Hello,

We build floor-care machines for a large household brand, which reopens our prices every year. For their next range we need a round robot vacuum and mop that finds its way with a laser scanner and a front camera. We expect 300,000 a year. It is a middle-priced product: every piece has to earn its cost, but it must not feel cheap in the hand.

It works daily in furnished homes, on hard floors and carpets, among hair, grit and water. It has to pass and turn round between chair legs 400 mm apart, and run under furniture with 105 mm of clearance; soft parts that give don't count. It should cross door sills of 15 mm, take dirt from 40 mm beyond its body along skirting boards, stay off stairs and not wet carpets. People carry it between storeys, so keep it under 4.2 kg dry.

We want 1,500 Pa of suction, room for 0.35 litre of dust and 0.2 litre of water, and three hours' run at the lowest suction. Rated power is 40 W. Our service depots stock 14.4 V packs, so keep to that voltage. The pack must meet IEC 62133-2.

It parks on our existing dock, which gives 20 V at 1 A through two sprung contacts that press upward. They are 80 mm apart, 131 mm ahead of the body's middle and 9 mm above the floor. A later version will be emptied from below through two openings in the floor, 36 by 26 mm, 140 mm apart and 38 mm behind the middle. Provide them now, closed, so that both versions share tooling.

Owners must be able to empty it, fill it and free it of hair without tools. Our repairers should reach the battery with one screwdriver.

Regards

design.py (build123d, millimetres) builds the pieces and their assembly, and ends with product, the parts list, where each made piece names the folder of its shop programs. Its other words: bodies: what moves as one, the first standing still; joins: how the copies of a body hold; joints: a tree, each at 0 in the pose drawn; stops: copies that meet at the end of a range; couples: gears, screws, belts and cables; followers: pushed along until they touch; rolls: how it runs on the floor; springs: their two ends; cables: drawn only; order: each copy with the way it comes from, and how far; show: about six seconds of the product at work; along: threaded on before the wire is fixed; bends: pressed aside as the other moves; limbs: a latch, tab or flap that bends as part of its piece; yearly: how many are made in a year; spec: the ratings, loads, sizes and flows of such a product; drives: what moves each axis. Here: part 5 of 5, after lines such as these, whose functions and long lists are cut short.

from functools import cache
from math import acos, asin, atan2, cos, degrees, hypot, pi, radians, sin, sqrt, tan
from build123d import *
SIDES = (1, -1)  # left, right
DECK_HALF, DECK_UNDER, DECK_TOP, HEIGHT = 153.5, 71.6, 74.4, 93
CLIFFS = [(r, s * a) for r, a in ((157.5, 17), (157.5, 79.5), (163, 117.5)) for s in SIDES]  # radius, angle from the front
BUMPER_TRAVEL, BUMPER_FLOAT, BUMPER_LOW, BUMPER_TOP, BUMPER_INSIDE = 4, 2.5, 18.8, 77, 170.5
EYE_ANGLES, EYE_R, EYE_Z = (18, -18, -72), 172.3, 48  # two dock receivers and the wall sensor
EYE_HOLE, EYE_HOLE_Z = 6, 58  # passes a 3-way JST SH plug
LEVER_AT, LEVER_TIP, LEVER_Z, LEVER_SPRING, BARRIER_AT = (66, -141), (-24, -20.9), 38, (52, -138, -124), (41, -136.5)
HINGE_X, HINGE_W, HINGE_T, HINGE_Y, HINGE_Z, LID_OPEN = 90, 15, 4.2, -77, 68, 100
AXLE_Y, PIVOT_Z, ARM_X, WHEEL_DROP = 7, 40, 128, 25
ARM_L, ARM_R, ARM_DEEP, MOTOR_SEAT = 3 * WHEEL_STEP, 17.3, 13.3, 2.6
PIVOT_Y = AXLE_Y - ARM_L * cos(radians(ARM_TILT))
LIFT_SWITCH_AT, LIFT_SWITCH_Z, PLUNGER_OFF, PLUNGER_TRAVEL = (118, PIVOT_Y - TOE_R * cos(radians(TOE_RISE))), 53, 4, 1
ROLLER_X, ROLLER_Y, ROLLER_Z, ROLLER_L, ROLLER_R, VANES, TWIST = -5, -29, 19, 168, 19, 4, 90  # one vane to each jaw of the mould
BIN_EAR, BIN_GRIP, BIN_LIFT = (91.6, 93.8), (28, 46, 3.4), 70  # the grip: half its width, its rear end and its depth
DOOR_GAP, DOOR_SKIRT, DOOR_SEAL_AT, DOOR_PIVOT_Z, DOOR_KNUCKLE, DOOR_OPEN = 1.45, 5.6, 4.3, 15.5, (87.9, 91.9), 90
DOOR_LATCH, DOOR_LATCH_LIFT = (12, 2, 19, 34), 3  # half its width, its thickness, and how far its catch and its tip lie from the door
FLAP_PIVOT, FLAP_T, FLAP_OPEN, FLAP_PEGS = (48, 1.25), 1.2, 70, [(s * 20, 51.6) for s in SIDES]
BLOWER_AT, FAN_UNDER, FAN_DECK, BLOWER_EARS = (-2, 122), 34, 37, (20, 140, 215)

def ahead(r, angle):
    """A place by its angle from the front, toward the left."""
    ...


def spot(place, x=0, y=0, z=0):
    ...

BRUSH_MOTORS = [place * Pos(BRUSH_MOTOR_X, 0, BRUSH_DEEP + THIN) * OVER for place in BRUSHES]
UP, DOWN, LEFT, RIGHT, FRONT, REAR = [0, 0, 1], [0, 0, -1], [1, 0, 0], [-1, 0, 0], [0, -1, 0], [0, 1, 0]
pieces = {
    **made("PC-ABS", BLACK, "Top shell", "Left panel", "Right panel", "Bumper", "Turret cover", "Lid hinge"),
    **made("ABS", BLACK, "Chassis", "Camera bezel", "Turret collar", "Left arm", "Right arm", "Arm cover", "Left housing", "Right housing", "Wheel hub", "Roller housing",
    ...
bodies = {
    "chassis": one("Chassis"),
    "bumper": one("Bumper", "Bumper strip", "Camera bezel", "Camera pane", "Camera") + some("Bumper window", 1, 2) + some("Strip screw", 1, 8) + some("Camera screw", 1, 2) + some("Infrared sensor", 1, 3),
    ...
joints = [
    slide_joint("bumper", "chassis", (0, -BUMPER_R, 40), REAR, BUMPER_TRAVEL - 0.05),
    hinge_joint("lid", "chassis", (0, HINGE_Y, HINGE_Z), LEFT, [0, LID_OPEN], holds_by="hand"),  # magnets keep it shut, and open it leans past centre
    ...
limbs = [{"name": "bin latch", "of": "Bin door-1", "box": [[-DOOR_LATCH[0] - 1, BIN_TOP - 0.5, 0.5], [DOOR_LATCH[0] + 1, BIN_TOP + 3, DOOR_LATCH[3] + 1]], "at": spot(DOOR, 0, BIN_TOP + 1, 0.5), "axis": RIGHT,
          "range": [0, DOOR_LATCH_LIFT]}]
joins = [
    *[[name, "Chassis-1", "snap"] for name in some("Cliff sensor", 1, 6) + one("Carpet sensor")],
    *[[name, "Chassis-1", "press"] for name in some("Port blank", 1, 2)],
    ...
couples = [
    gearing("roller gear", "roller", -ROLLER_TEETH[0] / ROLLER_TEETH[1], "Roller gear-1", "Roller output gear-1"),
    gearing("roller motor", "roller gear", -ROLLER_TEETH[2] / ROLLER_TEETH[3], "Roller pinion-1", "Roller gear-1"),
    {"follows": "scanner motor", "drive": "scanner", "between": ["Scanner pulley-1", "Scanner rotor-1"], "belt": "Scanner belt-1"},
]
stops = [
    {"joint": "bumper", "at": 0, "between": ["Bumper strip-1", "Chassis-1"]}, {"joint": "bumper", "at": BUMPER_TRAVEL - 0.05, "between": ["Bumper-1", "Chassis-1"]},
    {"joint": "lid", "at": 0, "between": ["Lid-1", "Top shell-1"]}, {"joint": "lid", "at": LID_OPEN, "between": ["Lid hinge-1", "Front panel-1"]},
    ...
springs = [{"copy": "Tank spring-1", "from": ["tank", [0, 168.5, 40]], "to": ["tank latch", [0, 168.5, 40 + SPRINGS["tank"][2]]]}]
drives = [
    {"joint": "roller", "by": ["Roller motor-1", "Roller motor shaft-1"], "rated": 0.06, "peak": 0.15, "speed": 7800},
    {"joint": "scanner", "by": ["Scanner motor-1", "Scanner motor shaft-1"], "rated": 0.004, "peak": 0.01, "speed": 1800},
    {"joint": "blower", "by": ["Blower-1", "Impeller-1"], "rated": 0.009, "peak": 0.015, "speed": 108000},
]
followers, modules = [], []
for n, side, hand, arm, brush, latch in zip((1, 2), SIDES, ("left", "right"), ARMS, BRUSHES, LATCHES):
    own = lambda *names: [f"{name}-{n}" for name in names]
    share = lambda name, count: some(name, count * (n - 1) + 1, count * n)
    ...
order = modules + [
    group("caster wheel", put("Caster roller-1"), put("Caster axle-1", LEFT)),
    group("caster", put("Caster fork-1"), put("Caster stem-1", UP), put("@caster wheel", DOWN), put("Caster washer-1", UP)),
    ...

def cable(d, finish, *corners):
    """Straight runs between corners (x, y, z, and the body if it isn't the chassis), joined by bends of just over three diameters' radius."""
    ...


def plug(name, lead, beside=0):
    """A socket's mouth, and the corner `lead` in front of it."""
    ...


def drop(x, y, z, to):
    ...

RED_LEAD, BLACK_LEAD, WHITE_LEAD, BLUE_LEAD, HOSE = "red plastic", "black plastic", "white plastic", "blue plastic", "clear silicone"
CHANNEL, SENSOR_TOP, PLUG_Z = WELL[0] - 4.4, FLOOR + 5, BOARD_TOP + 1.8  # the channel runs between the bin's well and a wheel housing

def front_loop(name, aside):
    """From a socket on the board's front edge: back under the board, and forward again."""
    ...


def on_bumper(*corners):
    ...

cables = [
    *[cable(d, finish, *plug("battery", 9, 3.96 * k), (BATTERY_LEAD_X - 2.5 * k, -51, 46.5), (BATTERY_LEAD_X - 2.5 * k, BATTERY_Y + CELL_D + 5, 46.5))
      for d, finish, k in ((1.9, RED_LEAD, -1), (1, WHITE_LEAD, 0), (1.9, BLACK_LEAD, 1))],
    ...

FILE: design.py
for side, hand, brush_motor in zip(SIDES, ("left", "right"), BRUSH_MOTORS):
    at = lambda *corners: [(side * x, *rest) for x, *rest in corners]
    front_cliff, middle_cliff, rear_cliff = (ahead(*c) for c in CLIFFS[::2])
    eye_x, eye_y = ahead(171.4, EYE_ANGLES[0])
    cables += [
        *[cable(1.4, finish, *plug(f"{hand} wheel", 8, side + s * side), *at((76 - s, -45 + s, 47), *[(x, PIVOT_Y + s, PIVOT_Z + 8.3, f"{hand} arm") for x in (88, ARM_X + MOTOR_SEAT - 32.8)]))
          for s, finish in zip(SIDES, (RED_LEAD, BLACK_LEAD))],
        cable(1, WHITE_LEAD, *plug(f"{hand} wheel", 5, -4 * side), *at((80, -44, 62), (CHANNEL - 1, -44, 66), (CHANNEL - 1, -56, 67.2), (109, -56, 67.2), *drop(LIFT_SWITCH_AT[0] - 5, LIFT_SWITCH_AT[1], 67.2, LIFT_SWITCH_Z + 9.4))),
        *[cable(1, finish, *plug(f"{hand} brush", 6, -0.6 * end * side), *drop(*spot(brush_motor, end * 9.2)[:2], PLUG_Z, spot(brush_motor, z=-20)[2])) for end, finish in zip(SIDES, (RED_LEAD, BLACK_LEAD))],
        cable(1.2, BLUE_LEAD, *plug(f"{hand} side", 16, 0), *at((CHANNEL, -44, 59.5), (CHANNEL, 50, 59.5), (152.5, 50, 59.5), (152.5, 0, 59.5), *drop(*middle_cliff, 59.5, SENSOR_TOP))),
        cable(1.2, BLUE_LEAD, *plug(f"{hand} side", 13, -1.4 * side), *at((CHANNEL, -47, 57.5), (CHANNEL, 56, 57.5), (120, 74, 57.5), *drop(*rear_cliff, 57.5, SENSOR_TOP))),
        cable(1.2, BLUE_LEAD, *plug(f"{hand} front", 9, 1.2 * side), *at((28, -151, 46), (35.5, -153.8, 36), (35.5, -153.8, SENSOR_TOP))),
        cable(1, WHITE_LEAD, *plug(f"{hand} front", 5, -0.2 * side), *at((29, -143, 45), (30, BARRIER_AT[1], 38), (30, BARRIER_AT[1], 29), (BARRIER_AT[0] - 6, BARRIER_AT[1], 29))),
        cable(0.8, BLUE_LEAD, *front_loop(f"{hand} eye", 5 * side), *at(*on_bumper((40, -152, 60), (eye_x, -150, EYE_HOLE_Z), *drop(eye_x, eye_y - 2.3, EYE_HOLE_Z, 55)))),
    ]


def work(seconds):
    return {name: rate * seconds for name, rate in (("roller", -400), ("scanner", 360), ("blower", 720), ("left brush", 360), ("right brush", 360))}


product = {
    "name": "Robot vacuum and mop",
    "yearly": 300000,
    "pieces": pieces, "bodies": bodies, "joins": joins, "joints": joints, "stops": stops, "couples": couples, "followers": followers, "springs": springs, "limbs": limbs, "drives": drives, "cables": cables, "order": order,
    "bends": [["Bellows-1", "Bin-1"], ["Bellows-1", "Chassis-1"], ["Bellows-1", "Flap keeper-1"], ["Door seal-1", "Bin-1"], *[["Bristle tuft-2", other] for other in ("Left arm-1", "Arm cover-1", "Arm screw-3", "Tyre-1")]],
    "rolls": {"along": FRONT, "wheels": [["left wheel", "Tyre-1"], ["right wheel", "Tyre-2"], ["caster roller", "Caster roller-1"]]},
    "show": [
        {"move": {"start button": 0.3}, "seconds": 0.2},
        {"move": {"start button": 0, "roll": 260, **work(2.5)}, "seconds": 2.5, "steady": True},
        {"move": {"bumper": BUMPER_TRAVEL - 0.05, "roller deck": 3, **work(2.8)}, "seconds": 0.3, "steady": True},
        {"move": {"bumper": 0, "roller deck": 0, "roll": 140, **work(4.2)}, "seconds": 1.4, "steady": True},
        {"move": {"lid": LID_OPEN}, "seconds": 0.7},
        {"move": {"bin handle": 90}, "seconds": 0.3},
        {"move": {"bin": BIN_LIFT}, "seconds": 0.6},
        {"move": {"bin latch": DOOR_LATCH_LIFT}, "seconds": 0.15},
        {"move": {"bin door": DOOR_OPEN}, "seconds": 0.5},
    ],
    "spec": {"size": [None, None, HEIGHT], "grams": 3700, "volts": 14.4, "watts": 40, "run_hours": 3,
             "flows": [{"of": "air", "bar": 0.015, "in": [0, ROLLER_Y + 12, 38], "out": [125, 91.5, FAN_DECK + 11], "open": {"bin flap": FLAP_OPEN}, "bore": 10}]},
}
